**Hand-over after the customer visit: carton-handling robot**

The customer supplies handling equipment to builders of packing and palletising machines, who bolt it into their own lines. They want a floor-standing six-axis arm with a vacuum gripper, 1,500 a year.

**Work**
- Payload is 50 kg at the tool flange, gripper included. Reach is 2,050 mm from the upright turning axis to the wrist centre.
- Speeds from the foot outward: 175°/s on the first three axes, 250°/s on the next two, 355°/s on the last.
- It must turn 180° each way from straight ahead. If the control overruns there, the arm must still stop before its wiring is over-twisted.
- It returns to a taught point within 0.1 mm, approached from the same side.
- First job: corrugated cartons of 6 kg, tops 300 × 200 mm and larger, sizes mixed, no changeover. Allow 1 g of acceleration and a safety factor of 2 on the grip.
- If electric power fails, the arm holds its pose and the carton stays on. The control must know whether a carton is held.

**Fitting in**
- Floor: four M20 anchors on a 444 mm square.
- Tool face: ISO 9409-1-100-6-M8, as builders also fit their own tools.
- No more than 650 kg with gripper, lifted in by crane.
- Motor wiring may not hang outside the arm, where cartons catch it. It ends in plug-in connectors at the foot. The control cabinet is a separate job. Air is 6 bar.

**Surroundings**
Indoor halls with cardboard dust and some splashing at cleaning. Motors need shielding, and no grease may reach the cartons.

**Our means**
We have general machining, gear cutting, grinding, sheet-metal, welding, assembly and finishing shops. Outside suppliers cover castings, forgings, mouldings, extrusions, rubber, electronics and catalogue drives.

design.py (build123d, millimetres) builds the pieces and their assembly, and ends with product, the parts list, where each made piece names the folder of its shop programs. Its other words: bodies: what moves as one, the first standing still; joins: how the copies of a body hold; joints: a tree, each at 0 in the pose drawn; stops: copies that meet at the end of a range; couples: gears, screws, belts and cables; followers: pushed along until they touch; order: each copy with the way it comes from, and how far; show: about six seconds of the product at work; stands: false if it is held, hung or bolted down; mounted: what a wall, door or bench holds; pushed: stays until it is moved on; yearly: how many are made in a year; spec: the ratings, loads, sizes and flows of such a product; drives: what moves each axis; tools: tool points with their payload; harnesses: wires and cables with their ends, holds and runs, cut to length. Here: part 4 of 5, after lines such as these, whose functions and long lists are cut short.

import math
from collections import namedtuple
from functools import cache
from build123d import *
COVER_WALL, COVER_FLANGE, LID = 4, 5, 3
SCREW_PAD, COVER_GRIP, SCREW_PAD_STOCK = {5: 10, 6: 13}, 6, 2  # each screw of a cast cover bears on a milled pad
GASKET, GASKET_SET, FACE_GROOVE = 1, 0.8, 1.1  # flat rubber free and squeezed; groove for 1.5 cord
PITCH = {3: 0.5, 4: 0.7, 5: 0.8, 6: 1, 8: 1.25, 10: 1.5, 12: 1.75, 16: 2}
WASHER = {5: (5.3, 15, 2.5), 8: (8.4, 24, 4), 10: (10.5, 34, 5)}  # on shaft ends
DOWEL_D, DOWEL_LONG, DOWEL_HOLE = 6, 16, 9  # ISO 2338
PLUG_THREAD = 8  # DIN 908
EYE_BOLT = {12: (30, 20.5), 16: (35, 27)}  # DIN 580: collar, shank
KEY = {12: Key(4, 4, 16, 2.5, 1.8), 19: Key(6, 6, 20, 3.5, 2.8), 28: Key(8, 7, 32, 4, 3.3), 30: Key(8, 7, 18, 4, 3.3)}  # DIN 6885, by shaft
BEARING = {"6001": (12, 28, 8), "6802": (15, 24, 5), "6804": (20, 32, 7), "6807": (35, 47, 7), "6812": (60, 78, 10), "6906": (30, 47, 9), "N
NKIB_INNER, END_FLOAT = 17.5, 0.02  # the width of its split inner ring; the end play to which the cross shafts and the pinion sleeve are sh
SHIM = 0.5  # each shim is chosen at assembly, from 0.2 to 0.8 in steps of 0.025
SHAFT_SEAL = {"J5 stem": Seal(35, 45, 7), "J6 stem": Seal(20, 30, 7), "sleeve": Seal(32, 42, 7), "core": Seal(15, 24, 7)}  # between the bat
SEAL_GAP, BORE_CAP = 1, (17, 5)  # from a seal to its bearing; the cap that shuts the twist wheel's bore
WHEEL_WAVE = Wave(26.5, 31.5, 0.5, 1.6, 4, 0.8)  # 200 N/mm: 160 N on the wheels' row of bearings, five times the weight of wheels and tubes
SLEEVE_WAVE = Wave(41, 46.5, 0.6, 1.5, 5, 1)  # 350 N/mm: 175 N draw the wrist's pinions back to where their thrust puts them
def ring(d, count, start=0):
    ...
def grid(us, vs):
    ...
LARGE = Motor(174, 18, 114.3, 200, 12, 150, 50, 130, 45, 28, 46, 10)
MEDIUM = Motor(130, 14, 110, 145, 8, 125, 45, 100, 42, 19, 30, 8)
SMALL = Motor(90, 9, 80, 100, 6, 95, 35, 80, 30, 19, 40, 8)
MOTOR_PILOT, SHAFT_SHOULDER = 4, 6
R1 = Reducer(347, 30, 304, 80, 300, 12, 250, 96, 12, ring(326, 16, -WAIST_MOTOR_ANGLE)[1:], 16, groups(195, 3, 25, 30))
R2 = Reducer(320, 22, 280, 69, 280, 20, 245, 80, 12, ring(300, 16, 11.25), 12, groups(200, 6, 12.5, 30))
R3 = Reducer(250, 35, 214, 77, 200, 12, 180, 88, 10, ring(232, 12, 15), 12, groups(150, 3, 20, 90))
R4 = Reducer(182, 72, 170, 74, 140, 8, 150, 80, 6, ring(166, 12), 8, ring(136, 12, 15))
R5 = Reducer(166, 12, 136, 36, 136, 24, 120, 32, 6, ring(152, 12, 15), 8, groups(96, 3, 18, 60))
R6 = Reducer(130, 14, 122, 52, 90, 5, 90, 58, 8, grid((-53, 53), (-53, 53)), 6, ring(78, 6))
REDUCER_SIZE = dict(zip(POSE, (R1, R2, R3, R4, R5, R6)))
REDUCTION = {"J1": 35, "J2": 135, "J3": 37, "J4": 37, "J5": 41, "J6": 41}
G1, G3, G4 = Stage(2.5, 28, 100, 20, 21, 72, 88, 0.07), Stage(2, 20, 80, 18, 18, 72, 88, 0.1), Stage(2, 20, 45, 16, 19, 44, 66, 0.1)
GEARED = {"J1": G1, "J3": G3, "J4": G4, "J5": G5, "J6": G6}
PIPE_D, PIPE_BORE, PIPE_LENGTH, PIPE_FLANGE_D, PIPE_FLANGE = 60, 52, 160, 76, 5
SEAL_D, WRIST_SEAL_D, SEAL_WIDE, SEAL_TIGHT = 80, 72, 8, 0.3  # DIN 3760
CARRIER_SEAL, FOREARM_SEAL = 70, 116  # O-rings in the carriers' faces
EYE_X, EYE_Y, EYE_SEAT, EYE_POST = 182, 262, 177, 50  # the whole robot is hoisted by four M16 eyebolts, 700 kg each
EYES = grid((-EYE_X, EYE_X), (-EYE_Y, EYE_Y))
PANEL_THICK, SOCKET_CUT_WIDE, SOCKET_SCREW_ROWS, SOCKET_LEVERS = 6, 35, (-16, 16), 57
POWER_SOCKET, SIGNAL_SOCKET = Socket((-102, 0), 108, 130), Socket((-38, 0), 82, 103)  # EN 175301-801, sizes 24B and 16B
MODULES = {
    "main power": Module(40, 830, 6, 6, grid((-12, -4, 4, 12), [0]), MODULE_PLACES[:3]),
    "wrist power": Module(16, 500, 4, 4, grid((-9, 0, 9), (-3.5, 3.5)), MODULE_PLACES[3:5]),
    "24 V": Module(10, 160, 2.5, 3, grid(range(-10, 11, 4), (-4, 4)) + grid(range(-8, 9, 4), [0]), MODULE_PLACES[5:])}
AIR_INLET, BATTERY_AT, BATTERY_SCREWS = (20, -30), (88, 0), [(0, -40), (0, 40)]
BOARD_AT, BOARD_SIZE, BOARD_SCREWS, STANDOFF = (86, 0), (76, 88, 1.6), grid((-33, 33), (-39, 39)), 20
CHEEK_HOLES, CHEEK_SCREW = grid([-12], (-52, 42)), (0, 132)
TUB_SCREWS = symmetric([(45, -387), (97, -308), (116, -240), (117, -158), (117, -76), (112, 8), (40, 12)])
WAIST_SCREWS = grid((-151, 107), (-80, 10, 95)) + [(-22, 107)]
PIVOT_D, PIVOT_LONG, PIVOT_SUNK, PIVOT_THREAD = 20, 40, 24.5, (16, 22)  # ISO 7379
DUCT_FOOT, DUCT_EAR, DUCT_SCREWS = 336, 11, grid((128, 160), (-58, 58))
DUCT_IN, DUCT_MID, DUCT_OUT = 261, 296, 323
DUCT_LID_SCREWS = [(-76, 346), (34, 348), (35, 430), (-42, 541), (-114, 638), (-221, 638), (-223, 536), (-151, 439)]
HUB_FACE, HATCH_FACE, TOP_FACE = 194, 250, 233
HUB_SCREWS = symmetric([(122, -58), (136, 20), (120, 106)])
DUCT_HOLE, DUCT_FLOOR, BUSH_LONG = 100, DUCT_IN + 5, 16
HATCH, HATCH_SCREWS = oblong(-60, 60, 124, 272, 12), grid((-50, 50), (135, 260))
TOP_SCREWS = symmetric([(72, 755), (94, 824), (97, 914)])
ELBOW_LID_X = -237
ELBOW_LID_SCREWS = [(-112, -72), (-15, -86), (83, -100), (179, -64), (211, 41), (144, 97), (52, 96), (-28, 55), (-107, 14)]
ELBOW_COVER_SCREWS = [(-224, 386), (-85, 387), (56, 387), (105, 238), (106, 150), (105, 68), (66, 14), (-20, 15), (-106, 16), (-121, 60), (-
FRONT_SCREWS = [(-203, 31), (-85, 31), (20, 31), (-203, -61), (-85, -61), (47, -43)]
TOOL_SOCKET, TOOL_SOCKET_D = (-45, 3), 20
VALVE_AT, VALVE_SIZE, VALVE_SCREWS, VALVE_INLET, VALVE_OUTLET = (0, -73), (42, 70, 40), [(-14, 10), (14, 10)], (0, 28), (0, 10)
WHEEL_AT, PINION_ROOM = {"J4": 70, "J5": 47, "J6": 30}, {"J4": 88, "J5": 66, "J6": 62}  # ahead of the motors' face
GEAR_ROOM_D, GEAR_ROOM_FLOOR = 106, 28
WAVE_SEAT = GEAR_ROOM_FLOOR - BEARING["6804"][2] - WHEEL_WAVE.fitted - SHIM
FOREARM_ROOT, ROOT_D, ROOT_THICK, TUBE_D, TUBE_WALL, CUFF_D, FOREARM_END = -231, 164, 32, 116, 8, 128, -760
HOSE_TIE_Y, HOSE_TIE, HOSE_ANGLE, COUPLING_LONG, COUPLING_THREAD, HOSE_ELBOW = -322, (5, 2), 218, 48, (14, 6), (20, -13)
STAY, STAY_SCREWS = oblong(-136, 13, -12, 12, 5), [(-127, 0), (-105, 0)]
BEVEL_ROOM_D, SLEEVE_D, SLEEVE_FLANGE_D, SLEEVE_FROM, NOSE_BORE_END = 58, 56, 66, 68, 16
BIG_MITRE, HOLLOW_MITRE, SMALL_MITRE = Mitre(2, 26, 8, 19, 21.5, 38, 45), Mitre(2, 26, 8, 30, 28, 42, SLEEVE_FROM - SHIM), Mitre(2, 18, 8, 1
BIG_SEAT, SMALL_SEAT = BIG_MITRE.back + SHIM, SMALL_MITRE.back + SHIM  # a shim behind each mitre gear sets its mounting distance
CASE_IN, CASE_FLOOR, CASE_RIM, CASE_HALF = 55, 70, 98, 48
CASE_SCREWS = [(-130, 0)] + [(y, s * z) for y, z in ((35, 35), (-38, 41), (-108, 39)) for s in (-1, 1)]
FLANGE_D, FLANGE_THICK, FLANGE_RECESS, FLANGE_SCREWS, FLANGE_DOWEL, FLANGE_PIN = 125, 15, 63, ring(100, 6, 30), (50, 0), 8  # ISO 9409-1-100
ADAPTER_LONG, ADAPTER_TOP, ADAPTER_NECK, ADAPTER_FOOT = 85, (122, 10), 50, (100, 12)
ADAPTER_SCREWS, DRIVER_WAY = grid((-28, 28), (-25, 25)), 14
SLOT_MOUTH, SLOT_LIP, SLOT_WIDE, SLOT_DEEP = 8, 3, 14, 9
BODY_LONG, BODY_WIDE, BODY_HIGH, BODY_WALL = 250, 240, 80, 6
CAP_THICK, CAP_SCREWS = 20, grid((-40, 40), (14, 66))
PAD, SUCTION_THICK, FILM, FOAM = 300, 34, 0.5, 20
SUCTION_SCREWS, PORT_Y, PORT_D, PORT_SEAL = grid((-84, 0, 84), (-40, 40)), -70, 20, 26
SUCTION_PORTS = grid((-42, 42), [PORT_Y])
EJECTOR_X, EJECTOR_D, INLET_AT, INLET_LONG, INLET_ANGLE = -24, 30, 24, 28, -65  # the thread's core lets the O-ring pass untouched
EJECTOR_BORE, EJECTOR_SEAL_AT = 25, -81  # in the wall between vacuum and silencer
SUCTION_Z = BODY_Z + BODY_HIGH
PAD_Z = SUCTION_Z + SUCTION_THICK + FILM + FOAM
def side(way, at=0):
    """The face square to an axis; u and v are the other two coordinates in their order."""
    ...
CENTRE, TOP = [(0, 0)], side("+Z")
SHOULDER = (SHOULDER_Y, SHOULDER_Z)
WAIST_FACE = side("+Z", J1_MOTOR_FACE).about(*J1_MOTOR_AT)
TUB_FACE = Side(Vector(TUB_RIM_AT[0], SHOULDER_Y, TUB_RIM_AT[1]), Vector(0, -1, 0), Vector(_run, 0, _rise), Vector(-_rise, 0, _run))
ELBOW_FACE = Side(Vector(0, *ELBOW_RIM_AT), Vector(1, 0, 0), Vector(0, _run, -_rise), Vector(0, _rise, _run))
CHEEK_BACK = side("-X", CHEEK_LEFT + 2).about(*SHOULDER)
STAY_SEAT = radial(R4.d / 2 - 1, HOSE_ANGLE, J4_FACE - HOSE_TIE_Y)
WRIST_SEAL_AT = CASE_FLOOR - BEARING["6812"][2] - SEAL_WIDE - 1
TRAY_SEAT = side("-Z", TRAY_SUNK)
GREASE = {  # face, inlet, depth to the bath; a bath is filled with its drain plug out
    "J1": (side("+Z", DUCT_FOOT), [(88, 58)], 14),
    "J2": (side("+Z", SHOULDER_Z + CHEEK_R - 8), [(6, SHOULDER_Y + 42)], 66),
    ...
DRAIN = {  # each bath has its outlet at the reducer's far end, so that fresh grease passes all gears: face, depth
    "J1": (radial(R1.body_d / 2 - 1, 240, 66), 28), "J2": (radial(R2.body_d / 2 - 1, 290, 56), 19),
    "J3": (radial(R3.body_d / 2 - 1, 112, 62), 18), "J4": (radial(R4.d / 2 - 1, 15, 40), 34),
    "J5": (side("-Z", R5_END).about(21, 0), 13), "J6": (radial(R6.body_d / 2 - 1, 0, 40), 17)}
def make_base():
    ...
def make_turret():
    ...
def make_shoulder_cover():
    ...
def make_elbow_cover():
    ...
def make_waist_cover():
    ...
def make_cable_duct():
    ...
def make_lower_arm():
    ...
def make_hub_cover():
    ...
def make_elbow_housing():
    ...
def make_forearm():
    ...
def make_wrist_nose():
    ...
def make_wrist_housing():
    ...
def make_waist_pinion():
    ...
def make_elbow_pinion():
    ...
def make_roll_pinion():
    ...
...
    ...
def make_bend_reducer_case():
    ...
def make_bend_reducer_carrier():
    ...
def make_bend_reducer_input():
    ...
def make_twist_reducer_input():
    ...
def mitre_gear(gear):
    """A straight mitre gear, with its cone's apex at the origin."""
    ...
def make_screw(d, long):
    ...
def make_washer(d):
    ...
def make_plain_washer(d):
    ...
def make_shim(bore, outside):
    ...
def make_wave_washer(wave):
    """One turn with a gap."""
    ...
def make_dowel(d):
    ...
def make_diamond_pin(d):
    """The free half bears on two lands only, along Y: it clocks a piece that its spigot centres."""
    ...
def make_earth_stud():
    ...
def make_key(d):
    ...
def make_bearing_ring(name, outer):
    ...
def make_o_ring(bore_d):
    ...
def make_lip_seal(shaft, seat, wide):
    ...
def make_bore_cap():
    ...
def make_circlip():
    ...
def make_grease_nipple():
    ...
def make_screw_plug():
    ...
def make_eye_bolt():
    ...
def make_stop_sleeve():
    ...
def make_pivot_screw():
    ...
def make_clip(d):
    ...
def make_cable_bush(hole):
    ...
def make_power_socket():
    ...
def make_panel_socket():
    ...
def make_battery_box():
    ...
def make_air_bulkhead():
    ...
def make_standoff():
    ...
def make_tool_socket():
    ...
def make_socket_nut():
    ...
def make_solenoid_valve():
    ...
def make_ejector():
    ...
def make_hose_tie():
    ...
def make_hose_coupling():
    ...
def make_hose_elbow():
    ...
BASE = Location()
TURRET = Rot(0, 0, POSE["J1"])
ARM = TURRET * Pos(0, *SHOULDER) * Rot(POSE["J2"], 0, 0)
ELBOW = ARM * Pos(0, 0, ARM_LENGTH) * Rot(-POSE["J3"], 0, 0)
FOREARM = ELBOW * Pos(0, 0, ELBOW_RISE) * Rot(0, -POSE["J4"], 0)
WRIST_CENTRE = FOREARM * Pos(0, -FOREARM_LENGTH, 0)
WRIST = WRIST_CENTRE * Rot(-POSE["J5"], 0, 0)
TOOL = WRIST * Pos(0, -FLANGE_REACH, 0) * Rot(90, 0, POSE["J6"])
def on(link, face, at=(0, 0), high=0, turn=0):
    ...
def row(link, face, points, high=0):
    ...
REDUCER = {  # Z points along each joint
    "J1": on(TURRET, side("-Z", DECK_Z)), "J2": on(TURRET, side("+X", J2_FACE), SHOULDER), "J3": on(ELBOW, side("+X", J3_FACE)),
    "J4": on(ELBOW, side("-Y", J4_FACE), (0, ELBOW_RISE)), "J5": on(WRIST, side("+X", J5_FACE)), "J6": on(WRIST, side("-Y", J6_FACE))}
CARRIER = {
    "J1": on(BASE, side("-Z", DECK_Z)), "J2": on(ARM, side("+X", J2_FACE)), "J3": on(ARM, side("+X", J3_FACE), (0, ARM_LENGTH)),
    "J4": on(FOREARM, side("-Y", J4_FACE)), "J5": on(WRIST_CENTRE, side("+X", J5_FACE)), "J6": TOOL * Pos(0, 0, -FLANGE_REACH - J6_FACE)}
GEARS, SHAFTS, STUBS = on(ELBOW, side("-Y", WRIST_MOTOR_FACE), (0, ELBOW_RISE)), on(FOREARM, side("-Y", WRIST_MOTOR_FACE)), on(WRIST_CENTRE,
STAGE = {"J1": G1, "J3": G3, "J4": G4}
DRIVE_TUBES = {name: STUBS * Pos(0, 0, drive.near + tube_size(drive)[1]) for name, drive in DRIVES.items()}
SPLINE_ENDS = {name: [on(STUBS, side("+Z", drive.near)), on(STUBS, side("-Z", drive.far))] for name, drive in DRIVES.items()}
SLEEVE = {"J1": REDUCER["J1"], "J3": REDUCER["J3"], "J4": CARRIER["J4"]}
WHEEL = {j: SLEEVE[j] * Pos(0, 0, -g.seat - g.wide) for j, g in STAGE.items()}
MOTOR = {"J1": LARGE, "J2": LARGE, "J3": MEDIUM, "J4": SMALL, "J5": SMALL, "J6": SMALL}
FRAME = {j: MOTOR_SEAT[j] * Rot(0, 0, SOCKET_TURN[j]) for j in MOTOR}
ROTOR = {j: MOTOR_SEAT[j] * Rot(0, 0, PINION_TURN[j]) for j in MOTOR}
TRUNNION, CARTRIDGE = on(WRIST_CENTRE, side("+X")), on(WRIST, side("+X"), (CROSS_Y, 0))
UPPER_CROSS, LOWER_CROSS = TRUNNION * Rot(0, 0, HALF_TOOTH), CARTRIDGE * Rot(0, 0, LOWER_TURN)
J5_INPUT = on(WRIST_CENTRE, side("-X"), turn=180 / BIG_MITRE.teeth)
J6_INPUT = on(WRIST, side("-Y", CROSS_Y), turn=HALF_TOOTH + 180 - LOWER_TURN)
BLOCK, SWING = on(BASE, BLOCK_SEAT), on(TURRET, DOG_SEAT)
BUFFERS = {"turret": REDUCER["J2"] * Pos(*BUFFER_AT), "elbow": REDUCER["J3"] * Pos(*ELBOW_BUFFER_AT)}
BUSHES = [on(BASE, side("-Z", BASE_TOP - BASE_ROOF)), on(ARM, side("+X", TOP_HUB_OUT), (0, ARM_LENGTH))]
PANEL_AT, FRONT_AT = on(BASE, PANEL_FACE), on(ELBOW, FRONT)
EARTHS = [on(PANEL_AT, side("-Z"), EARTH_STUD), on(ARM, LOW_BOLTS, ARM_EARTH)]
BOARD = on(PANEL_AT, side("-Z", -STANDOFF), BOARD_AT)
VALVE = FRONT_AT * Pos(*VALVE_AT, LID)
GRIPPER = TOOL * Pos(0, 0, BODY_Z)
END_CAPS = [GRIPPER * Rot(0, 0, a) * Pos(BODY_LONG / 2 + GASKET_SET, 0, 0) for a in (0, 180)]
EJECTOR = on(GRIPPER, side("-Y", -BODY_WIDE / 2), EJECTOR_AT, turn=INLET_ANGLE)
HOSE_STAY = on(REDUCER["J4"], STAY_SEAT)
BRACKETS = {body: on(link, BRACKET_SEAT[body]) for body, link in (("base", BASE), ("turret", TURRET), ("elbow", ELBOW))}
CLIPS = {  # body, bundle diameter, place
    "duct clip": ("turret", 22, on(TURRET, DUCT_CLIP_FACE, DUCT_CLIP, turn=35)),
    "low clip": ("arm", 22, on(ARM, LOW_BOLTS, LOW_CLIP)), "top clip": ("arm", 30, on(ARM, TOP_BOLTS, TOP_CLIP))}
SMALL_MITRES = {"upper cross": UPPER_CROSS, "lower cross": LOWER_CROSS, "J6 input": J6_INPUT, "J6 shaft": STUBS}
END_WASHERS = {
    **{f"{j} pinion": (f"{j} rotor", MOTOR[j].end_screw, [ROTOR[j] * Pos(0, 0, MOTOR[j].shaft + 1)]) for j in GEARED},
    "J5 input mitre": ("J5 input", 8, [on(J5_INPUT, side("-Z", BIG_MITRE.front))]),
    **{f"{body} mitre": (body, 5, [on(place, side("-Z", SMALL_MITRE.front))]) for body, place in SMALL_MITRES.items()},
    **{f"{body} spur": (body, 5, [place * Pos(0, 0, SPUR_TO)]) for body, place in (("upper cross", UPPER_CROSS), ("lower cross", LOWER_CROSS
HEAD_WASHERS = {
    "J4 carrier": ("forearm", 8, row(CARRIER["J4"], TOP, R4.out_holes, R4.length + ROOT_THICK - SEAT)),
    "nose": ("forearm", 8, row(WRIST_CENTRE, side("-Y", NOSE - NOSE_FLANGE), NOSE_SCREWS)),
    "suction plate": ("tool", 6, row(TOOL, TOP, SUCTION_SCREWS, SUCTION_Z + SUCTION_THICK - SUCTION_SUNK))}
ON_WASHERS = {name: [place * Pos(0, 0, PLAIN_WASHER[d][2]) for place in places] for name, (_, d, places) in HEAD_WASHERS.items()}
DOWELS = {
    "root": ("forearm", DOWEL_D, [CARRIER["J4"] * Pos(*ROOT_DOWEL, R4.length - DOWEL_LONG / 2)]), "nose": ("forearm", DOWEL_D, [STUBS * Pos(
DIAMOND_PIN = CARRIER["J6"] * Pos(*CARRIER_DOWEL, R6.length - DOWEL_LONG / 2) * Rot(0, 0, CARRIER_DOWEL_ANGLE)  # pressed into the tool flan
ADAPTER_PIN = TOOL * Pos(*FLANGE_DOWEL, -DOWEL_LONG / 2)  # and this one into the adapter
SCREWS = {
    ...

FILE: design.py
    "cheek": ("turret", (6, 10), row(TURRET, CHEEK_BACK, [CHEEK_SCREW])),
    "hose stay": ("elbow", (5, 10), row(HOSE_STAY, TOP, STAY_SCREWS, LID)),
    "shoulder cover": ("turret", (6, 16), row(TURRET, TUB_FACE, TUB_SCREWS, COVER_GRIP)),
    "waist cover": ("turret", (6, 16), row(TURRET, WAIST_FACE, WAIST_SCREWS, COVER_GRIP)),
    "duct": ("turret", (8, 25), row(TURRET, side("+Z", DUCT_FOOT), DUCT_SCREWS, DUCT_EAR)),
    "duct lid": ("turret", (5, 12), row(TURRET, side("+X", DUCT_OUT), DUCT_LID_SCREWS, LID)),
    "hub cover": ("arm", (6, 16), row(ARM, side("+X", HUB_FACE), HUB_SCREWS, COVER_GRIP)),
    "arm lids": ("arm", (6, 12), row(ARM, side("+X", HATCH_FACE), HATCH_SCREWS, LID) + row(ARM, side("+X", TOP_FACE), TOP_SCREWS, LID)),
    "elbow lid": ("elbow", (6, 12), row(ELBOW, side("-X", ELBOW_LID_X), ELBOW_LID_SCREWS, LID)),
    "elbow cover": ("elbow", (5, 16), row(ELBOW, ELBOW_FACE, ELBOW_COVER_SCREWS, COVER_GRIP)),
    "front plate": ("elbow", (6, 12), row(FRONT_AT, TOP, FRONT_SCREWS, LID)),
    "valve": ("elbow", (4, 30), row(VALVE, TOP, VALVE_SCREWS, 20)),
    "wrist lid": ("wrist", (4, 12), row(WRIST, side("+X", CASE_RIM), CASE_SCREWS, GASKET_SET + LID)),
    "adapter": ("tool", (8, 20), row(TOOL, TOP, FLANGE_SCREWS, ADAPTER_TOP[1])),
    "slotted plate": ("tool", (8, 20), row(GRIPPER, TOP, ADAPTER_SCREWS, -SLOT_DEEP - 1)),
    "hangers": ("tool", (8, 35), row(TOOL, side("-Z", ADAPTER_LONG), HANGERS)),
    **{f"end cap {k}": ("tool", (6, 25), row(place, side("+X", CAP_THICK - 7), CAP_SCREWS)) for k, place in enumerate(END_CAPS, 1)},
    "suction plate": ("tool", (6, 40), ON_WASHERS["suction plate"])}
KEYS = {
    **{f"{j} motor": (f"{j} rotor", m.shaft_d, [ROTOR[j] * Pos(0, 0, (SHAFT_SHOULDER + m.shaft) / 2)]) for j, m in MOTOR.items()},
    "J5 shaft": ("J5 shaft", HOLLOW_MITRE.bore, [STUBS * Pos(0, 0, HOLLOW_KEY)]), "J6 shaft": ("J6 shaft", 12, [STUBS * Pos(0, 0, SMALL_KEY)]),
    "J5 input": ("J5 input", BIG_MITRE.bore, [J5_INPUT * Pos(0, 0, BIG_KEY)]), "J6 input": ("J6 input", 12, [J6_INPUT * Pos(0, 0, SMALL_KEY)]),
    **{body: (body, 12, [place * Pos(0, 0, z) for z in (SMALL_KEY, SPUR_KEY)]) for body, place in (("upper cross", UPPER_CROSS), ("lower cross", LOWER_CROSS))}}
CROSS_HOUSINGS = [("upper cross", "forearm", TRUNNION), ("lower cross", "wrist", CARTRIDGE)]
BEARINGS = {  # bodies of the inner and of the outer ring
    "J6 wheel": (("J6 shaft", "elbow"), "6804", [GEARS * Pos(0, 0, WAVE_SEAT + SHIM + WHEEL_WAVE.fitted)]),
    "J5 wheel": (("J6 shaft", "J5 shaft"), "6804", [GEARS * Pos(0, 0, WHEEL_AT["J5"])]),
    "J4 wheel": (("J5 shaft", "J4 input"), "6807", [GEARS * Pos(0, 0, WHEEL_AT["J4"])]),
    "J5 stem": (("J5 shaft", "forearm"), "6807", [CARRIER["J4"] * Pos(0, 0, R4.length - BEARING["6807"][2])]),
    "sleeve front": (("J5 shaft", "forearm"), "6906", [STUBS * Pos(0, 0, SLEEVE_FROM)]),
    "sleeve back": (("J5 shaft", "forearm"), "6807", [STUBS * Pos(0, 0, SLEEVE_BEARING)]),
    "core front": (("J6 shaft", "J5 shaft"), "NKIB5901", [STUBS * Pos(0, 0, SMALL_SEAT)]),
    "core back": (("J6 shaft", "J5 shaft"), "6802", [STUBS * Pos(0, 0, CORE_BEARING)]),
    "support": (("forearm", "wrist"), "6812", [TRUNNION * Pos(0, 0, CASE_FLOOR - 10)]),
    **{f"{body} {end}": ((body, carrier), "6001", [place * Pos(0, 0, z)]) for body, carrier, place in CROSS_HOUSINGS for end, z in CROSS_BEARINGS.items()}}

SHIMS = {
    **{f"{body} mitre": (body, (12, 16), [place * Pos(0, 0, SMALL_MITRE.back)]) for body, place in SMALL_MITRES.items()},
    "J5 input mitre": ("J5 input", (19, 26), [J5_INPUT * Pos(0, 0, BIG_MITRE.back)]),
    "J5 shaft mitre": ("J5 shaft", (30, 34), [STUBS * Pos(0, 0, HOLLOW_MITRE.back)]), "snap ring": ("J5 shaft", (30, 34), [STUBS * Pos(0, 0, SNAP_AT)]),
    **{body: (carrier, (22, 28), [place * Pos(0, 0, CROSS_BEARINGS["spur"] - END_FLOAT - SHIM)]) for body, carrier, place in CROSS_HOUSINGS},
    "sleeve": ("forearm", (52, 65), [STUBS * Pos(0, 0, SLEEVE_SHIM_AT)]),
    "wheels": ("elbow", (22, 32), [GEARS * Pos(0, 0, WAVE_SEAT)])}
SEAL_HOLDERS = {"J5 stem": ("J4 reducer carrier-1", "forearm", CARRIER["J4"]), "J6 stem": ("Bend wheel-1", "J5 shaft", SHAFTS),
                "sleeve": ("Pinion sleeve-1", "forearm", STUBS), "core": ("Bend shaft-1", "J5 shaft", STUBS)}
SEALS = {name: (body, SHAFT_SEAL[name].shaft, [place * Pos(0, 0, SEAL_AT[name])]) for name, (_, body, place) in SEAL_HOLDERS.items()}
CASE_BODY = {"J1": "turret", "J2": "turret", "J3": "elbow", "J4": "elbow", "J5": "wrist", "J6": "wrist"}
O_RINGS = {
    **{f"{j} motor": ("turret" if m is LARGE else "elbow", m.pilot, [FRAME[j] * Pos(0, 0, 2)]) for j, m in MOTOR.items()},
    **{f"{j} case": (CASE_BODY[j], r.pilot_d, [REDUCER[j] * Pos(0, 0, 5 if r is R5 else -2.5)]) for j, r in REDUCER_SIZE.items()},
    **{f"{j} carrier": (body, d, [CARRIER[j] * Pos(0, 0, REDUCER_SIZE[j].length - FACE_GROOVE / 2)])
       for j, body, d in (("J1", "base", CARRIER_SEAL), ("J3", "arm", CARRIER_SEAL), ("J4", "forearm", FOREARM_SEAL), ("J5", "forearm", CARRIER_SEAL))},
    **{f"sleeve {d}": ("forearm", d, [STUBS * Pos(0, 0, z)]) for d, z in SLEEVE_SEALS.items()},
    "ejector": ("tool", EJECTOR_BORE, [EJECTOR * Pos(0, 0, EJECTOR_SEAL_AT)]),
    "suction ports": ("tool", PORT_SEAL, row(TOOL, TOP, SUCTION_PORTS, SUCTION_Z - FACE_GROOVE / 2))}
BATHS = {"J1": ("turret", TURRET), "J2": ("turret", TURRET), "J3": ("elbow", ELBOW), "J4": ("elbow", ELBOW), "J5": ("forearm", WRIST_CENTRE), "J6": ("wrist", WRIST)}
NIPPLES = {j: (BATHS[j][0], "", row(BATHS[j][1], face, points)) for j, (face, points, _) in GREASE.items()}
PLUGS = {**{j: (BATHS[j][0], "", [on(CARRIER[j] if j == "J5" else REDUCER[j], face)]) for j, (face, _) in DRAIN.items()},
         **{way: ("tool", "", row(GRIPPER, side(way, s * BODY_WIDE / 2), grid((-CAP_X, CAP_X), [CAP_PLUG[1]]))) for way, s in (("+Y", 1), ("-Y", -1))}}
CLIP_TABLE = {name: (body, d, [place]) for name, (body, d, place) in CLIPS.items()}


def every(table, size=""):
    return [place for _, its_size, places in table.values() if its_size == size for place in places]


if __name__ == "__main__":
    standoff = make_standoff()
    end_cap = make_end_cap()
    cap_gasket = make_cap_gasket()
    large_motor_frame = motor_frame(LARGE)
    large_motor_rotor = motor_rotor(LARGE)
    large_motor_brake = motor_brake(LARGE)
    large_motor_encoder = motor_encoder(LARGE)
    medium_motor_frame = motor_frame(MEDIUM)
    medium_motor_rotor = motor_rotor(MEDIUM)
    medium_motor_brake = motor_brake(MEDIUM)
    medium_motor_encoder = motor_encoder(MEDIUM)
    small_motor_frame = motor_frame(SMALL)
    small_motor_rotor = motor_rotor(SMALL)
    small_motor_brake = motor_brake(SMALL)
    small_motor_encoder = motor_encoder(SMALL)
    cross_shaft = make_cross_shaft()
    bend_spline_end = make_bend_spline_end()
    twist_spline_end = make_twist_spline_end()
    wrist_spur_gear = make_wrist_spur_gear()
    small_mitre_gear = mitre_gear(SMALL_MITRE)
    cable_pipe = make_cable_pipe()
    lip_seal = make_lip_seal(PIPE_D, SEAL_D, SEAL_WIDE)
    cable_bush = make_cable_bush(PIPE_D)
    cable_bracket = make_cable_bracket()
    earth_stud = make_earth_stud()
    grease_nipple = make_grease_nipple()
    screw_plug = make_screw_plug()
    eye_bolt = make_eye_bolt()
    stop_bush = make_stop_bush()
    stop_sleeve = make_stop_sleeve()
    assembly = Compound(children=[
        BASE * make_base(),  # Base-1
        on(BASE, TRAY_SEAT) * make_harness_tray(),  # Harness tray-1
        *[place * eye_bolt for place in row(BASE, TOP, EYES, EYE_SEAT)],  # Eye bolt
        PANEL_AT * make_connector_panel(),  # Connector panel-1
        BOARD * make_encoder_board(),  # Encoder board-1
        PANEL_AT * Pos(*POWER_SOCKET.at, PANEL_THICK) * make_power_socket(),  # Power socket-1
        PANEL_AT * Pos(*SIGNAL_SOCKET.at, PANEL_THICK) * make_panel_socket(),  # Panel socket-1
        PANEL_AT * Pos(*BATTERY_AT, PANEL_THICK) * make_battery_box(),  # Battery box-1
        PANEL_AT * Pos(*AIR_INLET, PANEL_THICK) * make_air_bulkhead(),  # Air bulkhead-1
        *[place * standoff for place in row(BOARD, TOP, BOARD_SCREWS, -STANDOFF)],  # Standoff
        TURRET * make_turret(),  # Turret-1
        on(TURRET, TUB_FACE) * make_shoulder_cover(),  # Shoulder cover-1
        on(TURRET, WAIST_FACE) * make_waist_cover(),  # Waist cover-1
        TURRET * make_cable_duct(),  # Cable duct-1
        on(TURRET, side("+X", DUCT_OUT)) * make_duct_lid(),  # Duct lid-1
        on(TURRET, side("+X", DUCT_FLOOR), SHOULDER) * make_cable_bush(DUCT_HOLE),  # Duct bush-1
        SWING * make_stop_dog(),  # Stop dog-1
        SWING * Pos(0, 0, -PIVOT_SUNK) * make_pivot_screw(),  # Pivot screw-1
        BLOCK * make_stop_block(),  # Stop block-1
        *[place * stop_bush for place in BUFFERS.values()],  # Stop bush
        *[place * stop_sleeve for place in BUFFERS.values()],  # Stop sleeve
        ARM * make_lower_arm(),  # Lower arm-1
        on(ARM, side("+X", HUB_FACE)) * make_hub_cover(),  # Hub cover-1
        on(ARM, side("+X", HATCH_FACE)) * make_arm_hatch(),  # Arm hatch-1
        on(ARM, side("+X", TOP_FACE)) * make_arm_top_lid(),  # Arm top lid-1
        ELBOW * make_elbow_housing(),  # Elbow housing-1
        on(ELBOW, ELBOW_FACE) * make_elbow_cover(),  # Elbow cover-1
        on(ELBOW, side("+X", ELBOW_LID_X - LID)) * make_elbow_lid(),  # Elbow lid-1
        FRONT_AT * make_front_plate(),  # Front plate-1
        FRONT_AT * Pos(*TOOL_SOCKET, LID) * make_tool_socket(),  # Tool connector-1
        on(FRONT_AT, side("-Z"), TOOL_SOCKET) * make_socket_nut(),  # Connector nut-1
        VALVE * make_solenoid_valve(),  # Solenoid valve-1
        on(FOREARM, side("-Y", FOREARM_ROOT)) * make_forearm(),  # Forearm-1
        WRIST_CENTRE * make_wrist_nose(),  # Wrist nose-1
        WRIST * make_wrist_housing(),  # Wrist housing-1
        on(WRIST, side("+X", CASE_RIM)) * make_wrist_gasket(),  # Wrist gasket-1
        on(WRIST, side("+X", CASE_RIM + GASKET_SET)) * make_wrist_lid(),  # Wrist lid-1
        TOOL * make_tool_flange(),  # Tool flange-1
        TOOL * make_tool_adapter(),  # Tool adapter-1
        TOOL * Pos(0, 0, ADAPTER_LONG) * make_slotted_plate(),  # Slotted plate-1
        GRIPPER * make_gripper_body(),  # Gripper body-1
        *[place * end_cap for place in END_CAPS],  # End cap
        *[place * cap_gasket for place in (on(cap, side("+X", -GASKET_SET)) for cap in END_CAPS)],  # Cap gasket
        EJECTOR * make_ejector(),  # Ejector-1
        TOOL * Pos(0, 0, SUCTION_Z) * make_suction_plate(),  # Suction plate-1
        TOOL * Pos(0, 0, PAD_Z - FOAM - FILM) * make_restrictor_sheet(),  # Restrictor sheet-1
        TOOL * Pos(0, 0, PAD_Z - FOAM) * make_foam_pad(),  # Foam pad-1
        *[place * large_motor_frame for place in (FRAME[j] for j in MOTOR if MOTOR[j] is LARGE)],  # Large motor frame
        *[place * large_motor_rotor for place in (ROTOR[j] for j in MOTOR if MOTOR[j] is LARGE)],  # Large motor rotor
        *[place * large_motor_brake for place in (FRAME[j] for j in MOTOR if MOTOR[j] is LARGE)],  # Large motor brake
        *[place * large_motor_encoder for place in (FRAME[j] for j in MOTOR if MOTOR[j] is LARGE)],  # Large motor encoder
        *[place * medium_motor_frame for place in (FRAME[j] for j in MOTOR if MOTOR[j] is MEDIUM)],  # Medium motor frame
        *[place * medium_motor_rotor for place in (ROTOR[j] for j in MOTOR if MOTOR[j] is MEDIUM)],  # Medium motor rotor
        *[place * medium_motor_brake for place in (FRAME[j] for j in MOTOR if MOTOR[j] is MEDIUM)],  # Medium motor brake
        *[place * medium_motor_encoder for place in (FRAME[j] for j in MOTOR if MOTOR[j] is MEDIUM)],  # Medium motor encoder
        *[place * small_motor_frame for place in (FRAME[j] for j in MOTOR if MOTOR[j] is SMALL)],  # Small motor frame
        *[place * small_motor_rotor for place in (ROTOR[j] for j in MOTOR if MOTOR[j] is SMALL)],  # Small motor rotor
        *[place * small_motor_brake for place in (FRAME[j] for j in MOTOR if MOTOR[j] is SMALL)],  # Small motor brake
        *[place * small_motor_encoder for place in (FRAME[j] for j in MOTOR if MOTOR[j] is SMALL)],  # Small motor encoder
        REDUCER["J1"] * reducer_case("J1"),  # J1 reducer case-1
        CARRIER["J1"] * hollow_carrier(R1, G1),  # J1 reducer carrier-1
        SLEEVE["J1"] * reducer_sleeve(G1),  # J1 reducer input-1
        REDUCER["J2"] * reducer_case("J2"),  # J2 reducer case-1
        CARRIER["J2"] * solid_carrier(R2, 46.1, 43),  # J2 reducer carrier-1
        ROTOR["J2"] * make_shoulder_input_gear(),  # J2 reducer input-1
        REDUCER["J3"] * reducer_case("J3"),  # J3 reducer case-1
        CARRIER["J3"] * hollow_carrier(R3, G3),  # J3 reducer carrier-1
        SLEEVE["J3"] * reducer_sleeve(G3),  # J3 reducer input-1
        REDUCER["J4"] * reducer_case("J4"),  # J4 reducer case-1
        CARRIER["J4"] * hollow_carrier(R4, G4),  # J4 reducer carrier-1
        SLEEVE["J4"] * reducer_sleeve(G4),  # J4 reducer input-1
        REDUCER["J5"] * make_bend_reducer_case(),  # J5 reducer case-1
        CARRIER["J5"] * make_bend_reducer_carrier(),  # J5 reducer carrier-1
        J5_INPUT * make_bend_reducer_input(),  # J5 reducer input-1
        REDUCER["J6"] * reducer_case("J6"),  # J6 reducer case-1
        CARRIER["J6"] * solid_carrier(R6, 24.1, 30.1),  # J6 reducer carrier-1
        J6_INPUT * make_twist_reducer_input(),  # J6 reducer input-1
        ROTOR["J1"] * make_waist_pinion(),  # Waist pinion-1
        WHEEL["J1"] * make_waist_wheel(),  # Waist wheel-1
        ROTOR["J3"] * make_elbow_pinion(),  # Elbow pinion-1
        WHEEL["J3"] * make_elbow_wheel(),  # Elbow wheel-1
        ROTOR["J4"] * make_roll_pinion(),  # Roll pinion-1
        WHEEL["J4"] * make_roll_wheel(),  # Roll wheel-1
        ROTOR["J5"] * make_bend_pinion(),  # Bend pinion-1
        SHAFTS * make_bend_wheel(),  # Bend wheel-1
        ROTOR["J6"] * make_twist_pinion(),  # Twist pinion-1
        SHAFTS * make_twist_wheel(),  # Twist wheel-1
        SHAFTS * Pos(0, 0, GEAR_ROOM_FLOOR - BEARING["6804"][2]) * make_bore_cap(),  # Bore cap-1
        GEARS * Pos(0, 0, WAVE_SEAT + SHIM + WHEEL_WAVE.fitted / 2) * make_wave_washer(WHEEL_WAVE),  # Wave washer-1
        STUBS * Pos(0, 0, SLEEVE_BEARING - SLEEVE_WAVE.fitted / 2) * make_wave_washer(SLEEVE_WAVE),  # Sleeve wave washer-1
        DRIVE_TUBES["Bend"] * make_bend_drive_tube(),  # Bend drive tube-1
        *[place * bend_spline_end for place in SPLINE_ENDS["Bend"]],  # Bend spline end
        DRIVE_TUBES["Twist"] * make_twist_drive_tube(),  # Twist drive tube-1
        *[place * twist_spline_end for place in SPLINE_ENDS["Twist"]],  # Twist spline end
        STUBS * make_bend_shaft(),  # Bend shaft-1
        STUBS * make_twist_shaft(),  # Twist shaft-1
        STUBS * make_pinion_sleeve(),  # Pinion sleeve-1
        TRUNNION * make_trunnion(),  # Trunnion-1
        CARTRIDGE * make_bearing_cartridge(),  # Bearing cartridge-1
        *[place * cross_shaft for place in (UPPER_CROSS, LOWER_CROSS)],  # Cross shaft
        *[place * wrist_spur_gear for place in (UPPER_CROSS, LOWER_CROSS)],  # Wrist spur gear
        STUBS * mitre_gear(HOLLOW_MITRE),  # Hollow mitre gear-1
        J5_INPUT * mitre_gear(BIG_MITRE),  # Large mitre gear-1
        *[place * small_mitre_gear for place in (STUBS, UPPER_CROSS, LOWER_CROSS, J6_INPUT)],  # Small mitre gear
        STUBS * make_circlip(),  # Circlip-1
        *[place * cable_pipe for place in (on(CARRIER[j], side("-Z", REDUCER_SIZE[j].length + PIPE_FLANGE)) for j in ("J1", "J3"))],  # Cable pipe
        *[place * lip_seal for place in (on(WHEEL[j], side("-Z", -5)) for j in ("J1", "J3"))],  # Lip seal
        on(WRIST, side("-X", WRIST_SEAL_AT + SEAL_WIDE)) * make_lip_seal(BEARING["6812"][0], WRIST_SEAL_D, SEAL_WIDE),  # Wrist seal-1
        *[place * cable_bush for place in BUSHES],  # Cable bush
        *[place * cable_bracket for place in BRACKETS.values()],  # Cable bracket
        on(FOREARM, side("-Y", HOSE_TIE_Y)) * make_hose_tie(),  # Hose tie-1
        HOSE_STAY * make_hose_stay(),  # Hose stay-1
        HOSE_STAY * make_hose_coupling(),  # Hose coupling-1
        HOSE_STAY * make_hose_elbow(),  # Hose elbow-1
        *[place * earth_stud for place in EARTHS],  # Earth stud
        *[place * make_plain_washer(6) for place in every(HEAD_WASHERS, 6)],  # Plain washer M6
        *[place * make_plain_washer(8) for place in every(HEAD_WASHERS, 8)],  # Plain washer M8
        *[place * make_dowel(6) for place in every(DOWELS, 6)],  # Dowel pin 6
        DIAMOND_PIN * make_diamond_pin(DOWEL_D),  # Diamond pin-1
        ADAPTER_PIN * make_diamond_pin(FLANGE_PIN),  # Diamond pin 8-1
        *[place * grease_nipple for place in every(NIPPLES)],  # Grease nipple
        *[place * screw_plug for place in every(PLUGS)],  # Screw plug
        *[place * make_bearing_ring("6001", False) for place in every(BEARINGS, "6001")],  # Bearing 6001 inner
        *[place * make_bearing_ring("6001", True) for place in every(BEARINGS, "6001")],  # Bearing 6001 outer
        *[place * make_bearing_ring("6802", False) for place in every(BEARINGS, "6802")],  # Bearing 6802 inner
        *[place * make_bearing_ring("6802", True) for place in every(BEARINGS, "6802")],  # Bearing 6802 outer
        *[place * make_bearing_ring("6804", False) for place in every(BEARINGS, "6804")],  # Bearing 6804 inner
        *[place * make_bearing_ring("6804", True) for place in every(BEARINGS, "6804")],  # Bearing 6804 outer
        *[place * make_bearing_ring("6807", False) for place in every(BEARINGS, "6807")],  # Bearing 6807 inner
        *[place * make_bearing_ring("6807", True) for place in every(BEARINGS, "6807")],  # Bearing 6807 outer
        *[place * make_bearing_ring("6812", False) for place in every(BEARINGS, "6812")],  # Bearing 6812 inner
        *[place * make_bearing_ring("6812", True) for place in every(BEARINGS, "6812")],  # Bearing 6812 outer
        *[place * make_bearing_ring("6906", False) for place in every(BEARINGS, "6906")],  # Bearing 6906 inner
        *[place * make_bearing_ring("6906", True) for place in every(BEARINGS, "6906")],  # Bearing 6906 outer
        *[place * make_bearing_ring("NKIB5901", False) for place in every(BEARINGS, "NKIB5901")],  # Bearing NKIB5901 inner
        *[place * make_bearing_ring("NKIB5901", True) for place in every(BEARINGS, "NKIB5901")],  # Bearing NKIB5901 outer
        *[place * make_lip_seal(*SHAFT_SEAL["core"]) for place in every(SEALS, 15)],  # Shaft seal 15
        *[place * make_lip_seal(*SHAFT_SEAL["J6 stem"]) for place in every(SEALS, 20)],  # Shaft seal 20
        *[place * make_lip_seal(*SHAFT_SEAL["sleeve"]) for place in every(SEALS, 32)],  # Shaft seal 32
        *[place * make_lip_seal(*SHAFT_SEAL["J5 stem"]) for place in every(SEALS, 35)],  # Shaft seal 35
        *[place * make_shim(12, 16) for place in every(SHIMS, (12, 16))],  # Shim 12x16
        *[place * make_shim(19, 26) for place in every(SHIMS, (19, 26))],  # Shim 19x26
        *[place * make_shim(22, 28) for place in every(SHIMS, (22, 28))],  # Shim 22x28
        *[place * make_shim(22, 32) for place in every(SHIMS, (22, 32))],  # Shim 22x32
        *[place * make_shim(30, 34) for place in every(SHIMS, (30, 34))],  # Shim 30x34
        *[place * make_shim(52, 65) for place in every(SHIMS, (52, 65))],  # Shim 52x65
        *[place * make_key(12) for place in every(KEYS, 12)],  # Key for 12
        *[place * make_key(19) for place in every(KEYS, 19)],  # Key for 19
        *[place * make_key(28) for place in every(KEYS, 28)],  # Key for 28
        *[place * make_key(30) for place in every(KEYS, 30)],  # Key for 30
        *[place * make_o_ring(25) for place in every(O_RINGS, 25)],  # O-ring 25
        *[place * make_o_ring(26) for place in every(O_RINGS, 26)],  # O-ring 26
        *[place * make_o_ring(56) for place in every(O_RINGS, 56)],  # O-ring 56
        *[place * make_o_ring(66) for place in every(O_RINGS, 66)],  # O-ring 66
        *[place * make_o_ring(70) for place in every(O_RINGS, 70)],  # O-ring 70
        *[place * make_o_ring(80) for place in every(O_RINGS, 80)],  # O-ring 80
        *[place * make_o_ring(90) for place in every(O_RINGS, 90)],  # O-ring 90
        *[place * make_o_ring(110) for place in every(O_RINGS, 110)],  # O-ring 110
        *[place * make_o_ring(114.3) for place in every(O_RINGS, 114.3)],  # O-ring 114.3
        *[place * make_o_ring(116) for place in every(O_RINGS, 116)],  # O-ring 116
        *[place * make_o_ring(136) for place in every(O_RINGS, 136)],  # O-ring 136
        *[place * make_o_ring(140) for place in every(O_RINGS, 140)],  # O-ring 140
        *[place * make_o_ring(200) for place in every(O_RINGS, 200)],  # O-ring 200
        *[place * make_o_ring(280) for place in every(O_RINGS, 280)],  # O-ring 280
        *[place * make_o_ring(300) for place in every(O_RINGS, 300)],  # O-ring 300
        *[place * make_clip(22) for place in every(CLIP_TABLE, 22)],  # Cable clip 22
        *[place * make_clip(30) for place in every(CLIP_TABLE, 30)],  # Cable clip 30
        *[place * make_washer(5) for place in every(END_WASHERS, 5)],  # Washer M5
        *[place * make_washer(8) for place in every(END_WASHERS, 8)],  # Washer M8
        *[place * make_washer(10) for place in every(END_WASHERS, 10)],  # Washer M10
        *[place * make_screw(3, 6) for place in every(SCREWS, (3, 6))],  # Screw M3x6
        *[place * make_screw(4, 8) for place in every(SCREWS, (4, 8))],  # Screw M4x8
        *[place * make_screw(4, 12) for place in every(SCREWS, (4, 12))],  # Screw M4x12
        *[place * make_screw(4, 30) for place in every(SCREWS, (4, 30))],  # Screw M4x30
        *[place * make_screw(4, 35) for place in every(SCREWS, (4, 35))],  # Screw M4x35
        *[place * make_screw(5, 10) for place in every(SCREWS, (5, 10))],  # Screw M5x10

        *[place * make_screw(5, 12) for place in every(SCREWS, (5, 12))],  # Screw M5x12
        *[place * make_screw(5, 16) for place in every(SCREWS, (5, 16))],  # Screw M5x16
        *[place * make_screw(6, 10) for place in every(SCREWS, (6, 10))],  # Screw M6x10
        *[place * make_screw(6, 12) for place in every(SCREWS, (6, 12))],  # Screw M6x12
        *[place * make_screw(6, 16) for place in every(SCREWS, (6, 16))],  # Screw M6x16
        *[place * make_screw(6, 20) for place in every(SCREWS, (6, 20))],  # Screw M6x20
        *[place * make_screw(6, 25) for place in every(SCREWS, (6, 25))],  # Screw M6x25
        *[place * make_screw(6, 40) for place in every(SCREWS, (6, 40))],  # Screw M6x40
        *[place * make_screw(8, 20) for place in every(SCREWS, (8, 20))],  # Screw M8x20
        *[place * make_screw(8, 25) for place in every(SCREWS, (8, 25))],  # Screw M8x25
        *[place * make_screw(8, 30) for place in every(SCREWS, (8, 30))],  # Screw M8x30
        *[place * make_screw(8, 35) for place in every(SCREWS, (8, 35))],  # Screw M8x35
        *[place * make_screw(8, 40) for place in every(SCREWS, (8, 40))],  # Screw M8x40
        *[place * make_screw(8, 45) for place in every(SCREWS, (8, 45))],  # Screw M8x45
        *[place * make_screw(8, 80) for place in every(SCREWS, (8, 80))],  # Screw M8x80
        *[place * make_screw(10, 25) for place in every(SCREWS, (10, 25))],  # Screw M10x25
        *[place * make_screw(10, 55) for place in every(SCREWS, (10, 55))],  # Screw M10x55
        *[place * make_screw(12, 35) for place in every(SCREWS, (12, 35))],  # Screw M12x35
        *[place * make_screw(12, 40) for place in every(SCREWS, (12, 40))],  # Screw M12x40
        *[place * make_screw(12, 45) for place in every(SCREWS, (12, 45))],  # Screw M12x45
        *[place * make_screw(12, 50) for place in every(SCREWS, (12, 50))],  # Screw M12x50
        *[place * make_screw(16, 45) for place in every(SCREWS, (16, 45))],  # Screw M16x45
        *[place * make_screw(16, 55) for place in every(SCREWS, (16, 55))],  # Screw M16x55
    ])


# ---- The product
def copies(table, name, label):
    """The names of the copies that one entry of a table places."""
    entries = list(table)
    size = table[name][1]
    first = sum(len(table[other][2]) for other in entries[:entries.index(name)] if table[other][1] == size)
    return [f"{label.format(size)}-{first + k + 1}" for k in range(len(table[name][2]))]


def spot(place, *at):
    return [round(v, 3) for v in (place * Pos(*at)).position]


def way(place, *along):
    return [round(v, 6) for v in (place * Pos(*along)).position - place.position]


def put(what, place=BASE, travel=0, along=(0, 0, 1)):
    """A step of assembly: the copies come along the place's axis, from behind if the travel is negative."""
    step = {"put": what if isinstance(what, list) else [what]}
    return {**step, "from": way(place, *(math.copysign(1, travel) * v for v in along)), "travel": abs(travel)} if travel else step


SCREW, SHIM_NAME = "Screw M{0[0]}x{0[1]}", "Shim {0[0]}x{0[1]}"


def screws(name):
    return put(copies(SCREWS, name, SCREW), SCREWS[name][2][0], SCREWS[name][1][1] + 2)


def led(what, place, *moves):
    """A step that takes several moves, given from the copy's place outward."""
    return {"put": [what], "path": [way(place, *move) for move in moves]}


def screws_from_aside(name, centre):
    """Screws under an overhang, and their washers, come in from the side."""
    _, (_, long), places = SCREWS[name]
    offsets = [(place.inverse() * centre).position for place in places]
    return [led(copy, place, (0, 0, long + 2), (-2 * to.X, -2 * to.Y, 0))
            for names in (copies(HEAD_WASHERS, name, "Plain washer M{}"), copies(SCREWS, name, SCREW)) for copy, place, to in zip(names, places, offsets)]


def keys(name):
    return put(copies(KEYS, name, "Key for {}"), KEYS[name][2][0], 12, (1, 0, 0))


def sunk_key(name):
    return led(copies(KEYS, name, "Key for {}")[0], KEYS[name][2][0], (KEY[KEYS[name][1]].sunk + 1, 0, 0), (0, 0, -50))


def dowel(name, travel):
    return put(copies(DOWELS, name, "Dowel pin {}"), DOWELS[name][2][0], travel)


def bearing(name, travel):
    return put(copies(BEARINGS, name, "Bearing {} inner") + copies(BEARINGS, name, "Bearing {} outer"), BEARINGS[name][2][0], travel)


def o_ring(name, travel):
    return put(copies(O_RINGS, name, "O-ring {}"), O_RINGS[name][2][0], travel)


def shim(name, travel):
    return put(copies(SHIMS, name, SHIM_NAME), SHIMS[name][2][0], travel)


def shaft_seal(name, travel):
    return put(copies(SEALS, name, "Shaft seal {}"), SEALS[name][2][0], travel)


def end_screw(name):
    return [put(copies(END_WASHERS, name, "Washer M{}"), END_WASHERS[name][2][0], 70), screws(name)]


def clip(name):
    return [put(copies(CLIP_TABLE, name, "Cable clip {}"), CLIPS[name][2], 10), screws(name)]


def bracket(body, travel=170):
    return [put(f"Cable bracket-{list(BRACKETS).index(body) + 1}", BRACKETS[body], travel), screws(f"{body} bracket")]


def buffer(body):
    number = list(BUFFERS).index(body) + 1
    return [put(f"Stop bush-{number}", BUFFERS[body], 20), put(f"Stop sleeve-{number}", BUFFERS[body], 40), screws(f"{body} buffer")]


def unit(name, steps, place, travel):
    return [{"group": name, "steps": steps}, put("@" + name, place, travel)]


def threads(d, face, points, deep, pitch=None, male=False):
    return [{"male": male, "d": d, "pitch": pitch or PITCH[d], "from": list(face.plane(*p).origin), "to": list(face.plane(*p, -deep).origin)} for p in points]


def made(material, finish, *names):
    return {name: {"folder": name.lower().replace(" ", "_"), "material": material, "finish": finish} for name in names}


def bought(name, material, finish, grams, **more):
    return {"bought": name, "material": material, "finish": finish, "grams": grams, **more}


YELLOW, BLACK, BLUE, STEEL = "#f2b705 paint", "black paint", "#34477a", "bright steel"
MOTOR_DATA = {  # name, rating, rated and peak N m, grams
    LARGE: ("Large", "5 kW, up to 4000 rpm", 24, 75, 24000), MEDIUM: ("Medium", "2 kW, up to 5000 rpm", 9.5, 30, 10000), SMALL: ("Small", "1.2 kW, up to 5000 rpm", 4, 12, 5000)}
MOTOR_PARTS = ("frame", "rotor", "brake", "encoder")
REDUCER_DATA = {  # rated and peak N m; grams of case, carrier and input
    "J1": (1960, 4900, 15000, 36000, 1000), "J2": (3136, 7840, 10500, 32000, 790), "J3": (1176, 2940, 9000, 12000, 950),
    "J4": (265, 662, 4500, 5000, 550), "J5": (245, 612, 1900, 4100, 320), "J6": (167, 412, 2600, 1800, 95)}
PINION = {"J1": "Waist pinion", "J3": "Elbow pinion", "J4": "Roll pinion", "J5": "Bend pinion", "J6": "Twist pinion"}
WHEELS = {"J1": "Waist wheel", "J3": "Elbow wheel", "J4": "Roll wheel", "J5": "Bend wheel", "J6": "Twist wheel"}
RATIO = {j: n * (GEARED[j].wheel / GEARED[j].pinion if j in GEARED else 1) for j, n in REDUCTION.items()}
EFFICIENCY = 0.85
OPEN_BEARINGS = {"6001": "ball bearing 6001", "NKIB5901": "combined needle and ball bearing NKIB5901"}

pieces = {
    **made("cast iron", "#2b332f paint", "Base"),
    **made("ductile iron", YELLOW, "Turret", "Lower arm"),
    **made("aluminium A356", YELLOW, "Elbow housing", "Forearm", "Wrist nose", "Wrist housing", "Shoulder cover", "Waist cover", "Elbow cover", "Hub cover", "Cable duct"),
    **made("steel DC01", YELLOW, "Elbow lid", "Duct lid", "Arm hatch", "Arm top lid", "Wrist lid", "Front plate"),
    **made("steel DC01", "zinc steel", "Cable bracket", "Hose stay", "Harness tray"),
    **made("mild steel S235", "zinc steel", "Connector panel"),
    **made("structural steel S355", YELLOW, "Stop dog"),
    **made("rubber NBR", "black rubber", "Wrist gasket", "Cap gasket"),
    **made("alloy steel 42CrMo4", "blackened steel", *PINION.values(), *WHEELS.values(), "Wrist spur gear"),
    **made("alloy steel 42CrMo4", STEEL, "Bend shaft", "Twist shaft", "Cross shaft"),
    **made("alloy steel 42CrMo4", "blackened steel", "Bend spline end", "Twist spline end"),
    **made("structural steel S355", "blackened steel", "Cable pipe", "Bend drive tube", "Twist drive tube"),
    **made("steel C45", "blackened steel", "Trunnion", "Bearing cartridge", "Tool flange", "Stop block", "Stop bush"),
    **made("aluminium 6061-T6", "aluminium", "Pinion sleeve", "Tool adapter"),
    **made("aluminium 6063-T6", "aluminium", "Slotted plate"),
    **made("aluminium 6063-T6", BLUE + " paint", "Gripper body"),
    **made("aluminium 6061-T6", BLACK, "End cap"),
    **made("PVC", BLUE + " plastic", "Suction plate"),
    **made("PET", "black plastic", "Restrictor sheet"),
    **made("foam", "black rubber", "Foam pad"),
    **made("FR4", "green plastic", "Encoder board"),
    **{SCREW.format(size): {"bought": "ISO4762 M{}x{}".format(*size), "finish": "blackened steel"} for _, size, _ in SCREWS.values()},
    **{f"Washer M{d}": bought(f"hardened shaft-end washer {bore} x {outside} x {thick}", "steel", "blackened steel", (outside ** 2 - bore ** 2) * thick / 162) for d, (bore, outside, thick) in WASHER.items()},
    **{f"Key for {d}": bought(f"round-ended shaft key {k.wide} x {k.high} x {k.long} to DIN 6885, heat-treated", "alloy steel 42CrMo4", STEEL, k.wide * k.high * k.long / 135) for d, k in KEY.items()},
    **{f"Bearing {name} {part}": bought(f"{OPEN_BEARINGS.get(name, f'ball bearing {name}-2RS')}, {d} x {outside} x {wide}", "steel", STEEL, (outside ** 2 - d ** 2) * wide / 480) for name, (d, outside, wide) in BEARING.items() for part in ("inner", "outer")},
    **{f"O-ring {d}": bought(f"O-ring {round(d - 3)} x 1.5, NBR", "rubber NBR", "black rubber", d / 150) for _, d, _ in O_RINGS.values()},
    **{f"Cable clip {d}": bought(f"cushioned steel cable clip for a {d} mm bundle, M6", "steel", "zinc steel", 18) for _, d, _ in CLIPS.values()},
    **{f"{size} mitre gear": bought(f"case-hardened and lapped mitre bevel gear, module {g.module}, {g.teeth} teeth, bore {g.bore} with keyway {KEY[g.bore].wide}", "steel", STEEL, grams)
       for size, g, grams in (("Hollow", HOLLOW_MITRE, 250), ("Large", BIG_MITRE, 190), ("Small", SMALL_MITRE, 60))},
    "Circlip": bought("shaft snap ring SW 30, 1.5 thick, groove 29 x 1.6", "spring steel", "blackened steel", 2, flexible=True),
    **{name: bought("wave spring washer {} x {} x {} for bearing preload, free height {}, {} waves".format(*wave), "spring steel", "blackened steel", grams, flexible=True)
       for name, wave, grams in (("Wave washer", WHEEL_WAVE, 0.9), ("Sleeve wave washer", SLEEVE_WAVE, 1.7))},
    **{SHIM_NAME.format((bore, outside)): bought(f"precision shim washer {bore} x {outside} x {SHIM}, from a graded set", "steel", STEEL, (outside ** 2 - bore ** 2) * SHIM / 162) for _, (bore, outside), _ in SHIMS.values()},
    **{f"Shaft seal {s.shaft}": bought("rotary shaft seal {} x {} x {}, type A, nbr".format(*s), "rubber NBR", "black rubber", (s.seat ** 2 - s.shaft ** 2) / 100) for s in SHAFT_SEAL.values()},
    "Bore cap": bought("rubber-covered sealing cap {} x {}, nbr".format(*BORE_CAP), "rubber NBR", "black rubber", 2),
    "Lip seal": bought("rotary shaft seal 60 x 80 x 8, type A, nbr", "rubber NBR", "black rubber", 25),
    "Wrist seal": bought("rotary shaft seal 60 x 72 x 8, type A, nbr", "rubber NBR", "black rubber", 15),
    "Cable bush": bought("ribbed push-in rubber grommet for a 60 mm hole, bore 50", "rubber", "black rubber", 20),
    "Duct bush": bought("ribbed push-in rubber grommet for a 100 mm hole, bore 90", "rubber", "black rubber", 35),
    "Grease nipple": bought("straight cone-head grease nipple, M10x1", "zinc steel", "zinc steel", 6, threads=threads(10, TOP, CENTRE, 5.5, 1, True)),
    "Screw plug": bought("screw plug DIN908 M10x1, hexagon socket 5", "zinc steel", "zinc steel", 6, threads=threads(10, TOP, CENTRE, PLUG_THREAD, 1, True)),
    "Eye bolt": bought("eye bolt DIN580 M16, 700 kg, steel C15E, zinc-plated", "forged steel C15E", "zinc steel", 273, threads=threads(16, TOP, CENTRE, EYE_BOLT[16][1], male=True)),
    "Stop sleeve": bought("buffer sleeve 35.4 x 52 x 35, polyurethane rubber 95 Shore A", "rubber", "black rubber", 48),
    "Pivot screw": bought("shoulder screw 20 x 40, M16, ISO 7379, 12.9", "steel", "blackened steel", 200, threads=threads(PIVOT_THREAD[0], TOP, CENTRE, PIVOT_THREAD[1], male=True)),
    "Plain washer M6": {"bought": "ISO7089 M6"},
    "Plain washer M8": bought("small washer 8.4 x 15 x 1.6 to ISO 7092, 300 HV", "steel", "zinc steel", 1.5),
    "Earth stud": bought("earth stud M6 with captive toothed lock washer", "brass", "brass", 5, threads=threads(6, TOP, CENTRE, 9, male=True)),
    **{f"Dowel pin {d}": {"bought": f"ISO2338 {d}x{DOWEL_LONG}"} for _, d, _ in DOWELS.values()},
    **{name: bought(f"hardened and ground diamond locating pin {d} x {DOWEL_LONG}, with collar and press-fit shank", "steel", STEEL, grams)
       for name, d, grams in (("Diamond pin", DOWEL_D, 3), ("Diamond pin 8", FLANGE_PIN, 5))},
    "Power socket": bought("heavy-duty panel socket, size 24B, two locking levers, frame with two earth terminals and six crimp modules: "
                           + "; ".join(f"{len(m.places)} of {len(m.contacts)} contacts, {m.amps} A {m.volts} V, to {m.mm2} mm2" for m in MODULES.values()), "aluminium", "grey paint", 400),
    "Panel socket": bought("heavy-duty panel socket for signals, size 16B, two locking levers, 40 crimp contacts, 10 A 250 V, to 2.5 mm2, and two earth terminals", "aluminium", "grey paint", 240),
    "Battery box": bought("battery box with 4 C cells, 6 V", "ABS", "black plastic", 350),
    "Air bulkhead": bought("push-in bulkhead fitting M16x1, 6 mm tube, 10 bar", "brass", "nickel", 30, threads=threads(16, TOP, CENTRE, 8, 1, True)),
    "Standoff": bought("hexagon standoff M3 x 20, male-female, brass", "brass", "brass", 4, threads=threads(3, TOP, CENTRE, PANEL_THICK, male=True) + threads(3, side("+Z", STANDOFF), CENTRE, 8)),
    "Tool connector": bought("circular panel connector M20 with twin-outlet plug, 5 pins, 24 V", "PA6", "black plastic", 40, threads=threads(TOOL_SOCKET_D, TOP, CENTRE, 14, 1, True)),
    "Connector nut": bought("panel nut M20x1", "brass", "nickel", 10, threads=threads(TOOL_SOCKET_D, side("+Z", 4), CENTRE, 4, 1)),
    "Solenoid valve": bought("pneumatic solenoid valve 3/2, normally open, 24 V DC 3 W, with push-in fittings", "aluminium", "black plastic", 180),
    "Hose tie": bought("cable tie 5 x 450, PA6", "PA6", "black plastic", 4),
    "Hose coupling": bought("quick coupling M14x1 for 12 mm hose, 10 bar", "brass", "nickel", 60, threads=threads(COUPLING_THREAD[0], TOP, CENTRE, COUPLING_THREAD[1], 1, True)),
    "Hose elbow": bought("elbow push-in fitting, female M14x1, 8 mm tube, 10 bar", "brass", "nickel", 30, threads=threads(COUPLING_THREAD[0], TOP, CENTRE, COUPLING_THREAD[1] + 2, 1)),
    "Ejector": bought("three-stage high-flow vacuum ejector cartridge M30x1.5, 4 to 6 bar, 105 Nl/min of air, suction 340 Nl/min free, 150 at 20 kPa, 100 at 30 kPa, 54 at 40 kPa, 30 at 60 kPa, "
                      "with non-return valve, normally closed 24 V vent valve, electronic vacuum switch (24 V, PNP, teach-in, 1 kPa of hysteresis), sealing ring and swivel elbow for 12 mm hose",
                      "aluminium", BLACK, 230, threads=threads(EJECTOR_D, TOP, CENTRE, BODY_WALL, 1.5, True))}
pieces[SCREW.format(SCREWS["nose"][1])]["finish"] = YELLOW
pieces[SCREW.format(SCREWS["adapter"][1])]["finish"] = "zinc steel"  # zinc flake
for m, (size, rating, _, _, grams) in MOTOR_DATA.items():
    name = f"AC servo motor 400 V {rating}, flange {m.flange}, with oil seal, 24 V holding brake and absolute encoder"
    for part, finish, share in zip(MOTOR_PARTS, (BLACK, STEEL, BLACK, "#c0201e plastic"), (0.56, 0.24, 0.17, 0.03)):
        pieces[f"{size} motor {part}"] = bought(name, "steel", finish, grams * share)
    pieces[f"{size} motor rotor"]["threads"] = threads(m.end_screw, side("+Z", m.shaft), CENTRE, 2.5 * m.end_screw)
for j, r in REDUCER_SIZE.items():
    main = "a crossed-roller main bearing for 1700 N m of tilt (2900 at peak)" if r is R4 else "main bearings"
    name = f"{'hollow ' * (j in STAGE)}two-stage cycloidal reducer {REDUCTION[j]}:1, {REDUCER_DATA[j][0]} N m, with {main} and seals"
    for part, finish, grams in zip(("case", "carrier", "input"), (BLACK, BLACK, STEEL), REDUCER_DATA[j][2:]):
        pieces[f"{j} reducer {part}"] = bought(name, "steel", finish, grams)
    if r is not R5:
        pieces[f"{j} reducer carrier"]["threads"] = threads(r.out_screw, side("+Z", r.length), r.out_holes, 1.5 * r.out_screw + 6)
    if j in STAGE:
        pieces[f"{j} reducer input"]["threads"] = threads(6, side("-Z", -STAGE[j].seat), ring(STAGE[j].circle, 6), 10.5)
for j, gear, d in (("J5", BIG_MITRE, 8), ("J6", SMALL_MITRE, 5)):
    pieces[f"{j} reducer input"]["threads"] = threads(d, side("-Z", gear.front + 0.5), CENTRE, 2.4 * d)
for j, (face, _) in DRAIN.items():
    pieces[f"{j} reducer {'carrier' if j == 'J5' else 'case'}"]["threads"] = threads(10, face, CENTRE, 11, 1)
pieces["J4 reducer case"]["threads"] += threads(5, STAY_SEAT, STAY_SCREWS, 9)


def motor_parts(j):
    number = [other for other in MOTOR if MOTOR[other] is MOTOR[j]].index(j) + 1
    return [f"{MOTOR_DATA[MOTOR[j]][0]} motor {part}-{number}" for part in MOTOR_PARTS]


def reducer_parts(j):
    return [f"{j} reducer {part}-1" for part in ("case", "carrier", "input")]


def several(name, count):
    return [f"{name}-{k + 1}" for k in range(count)]
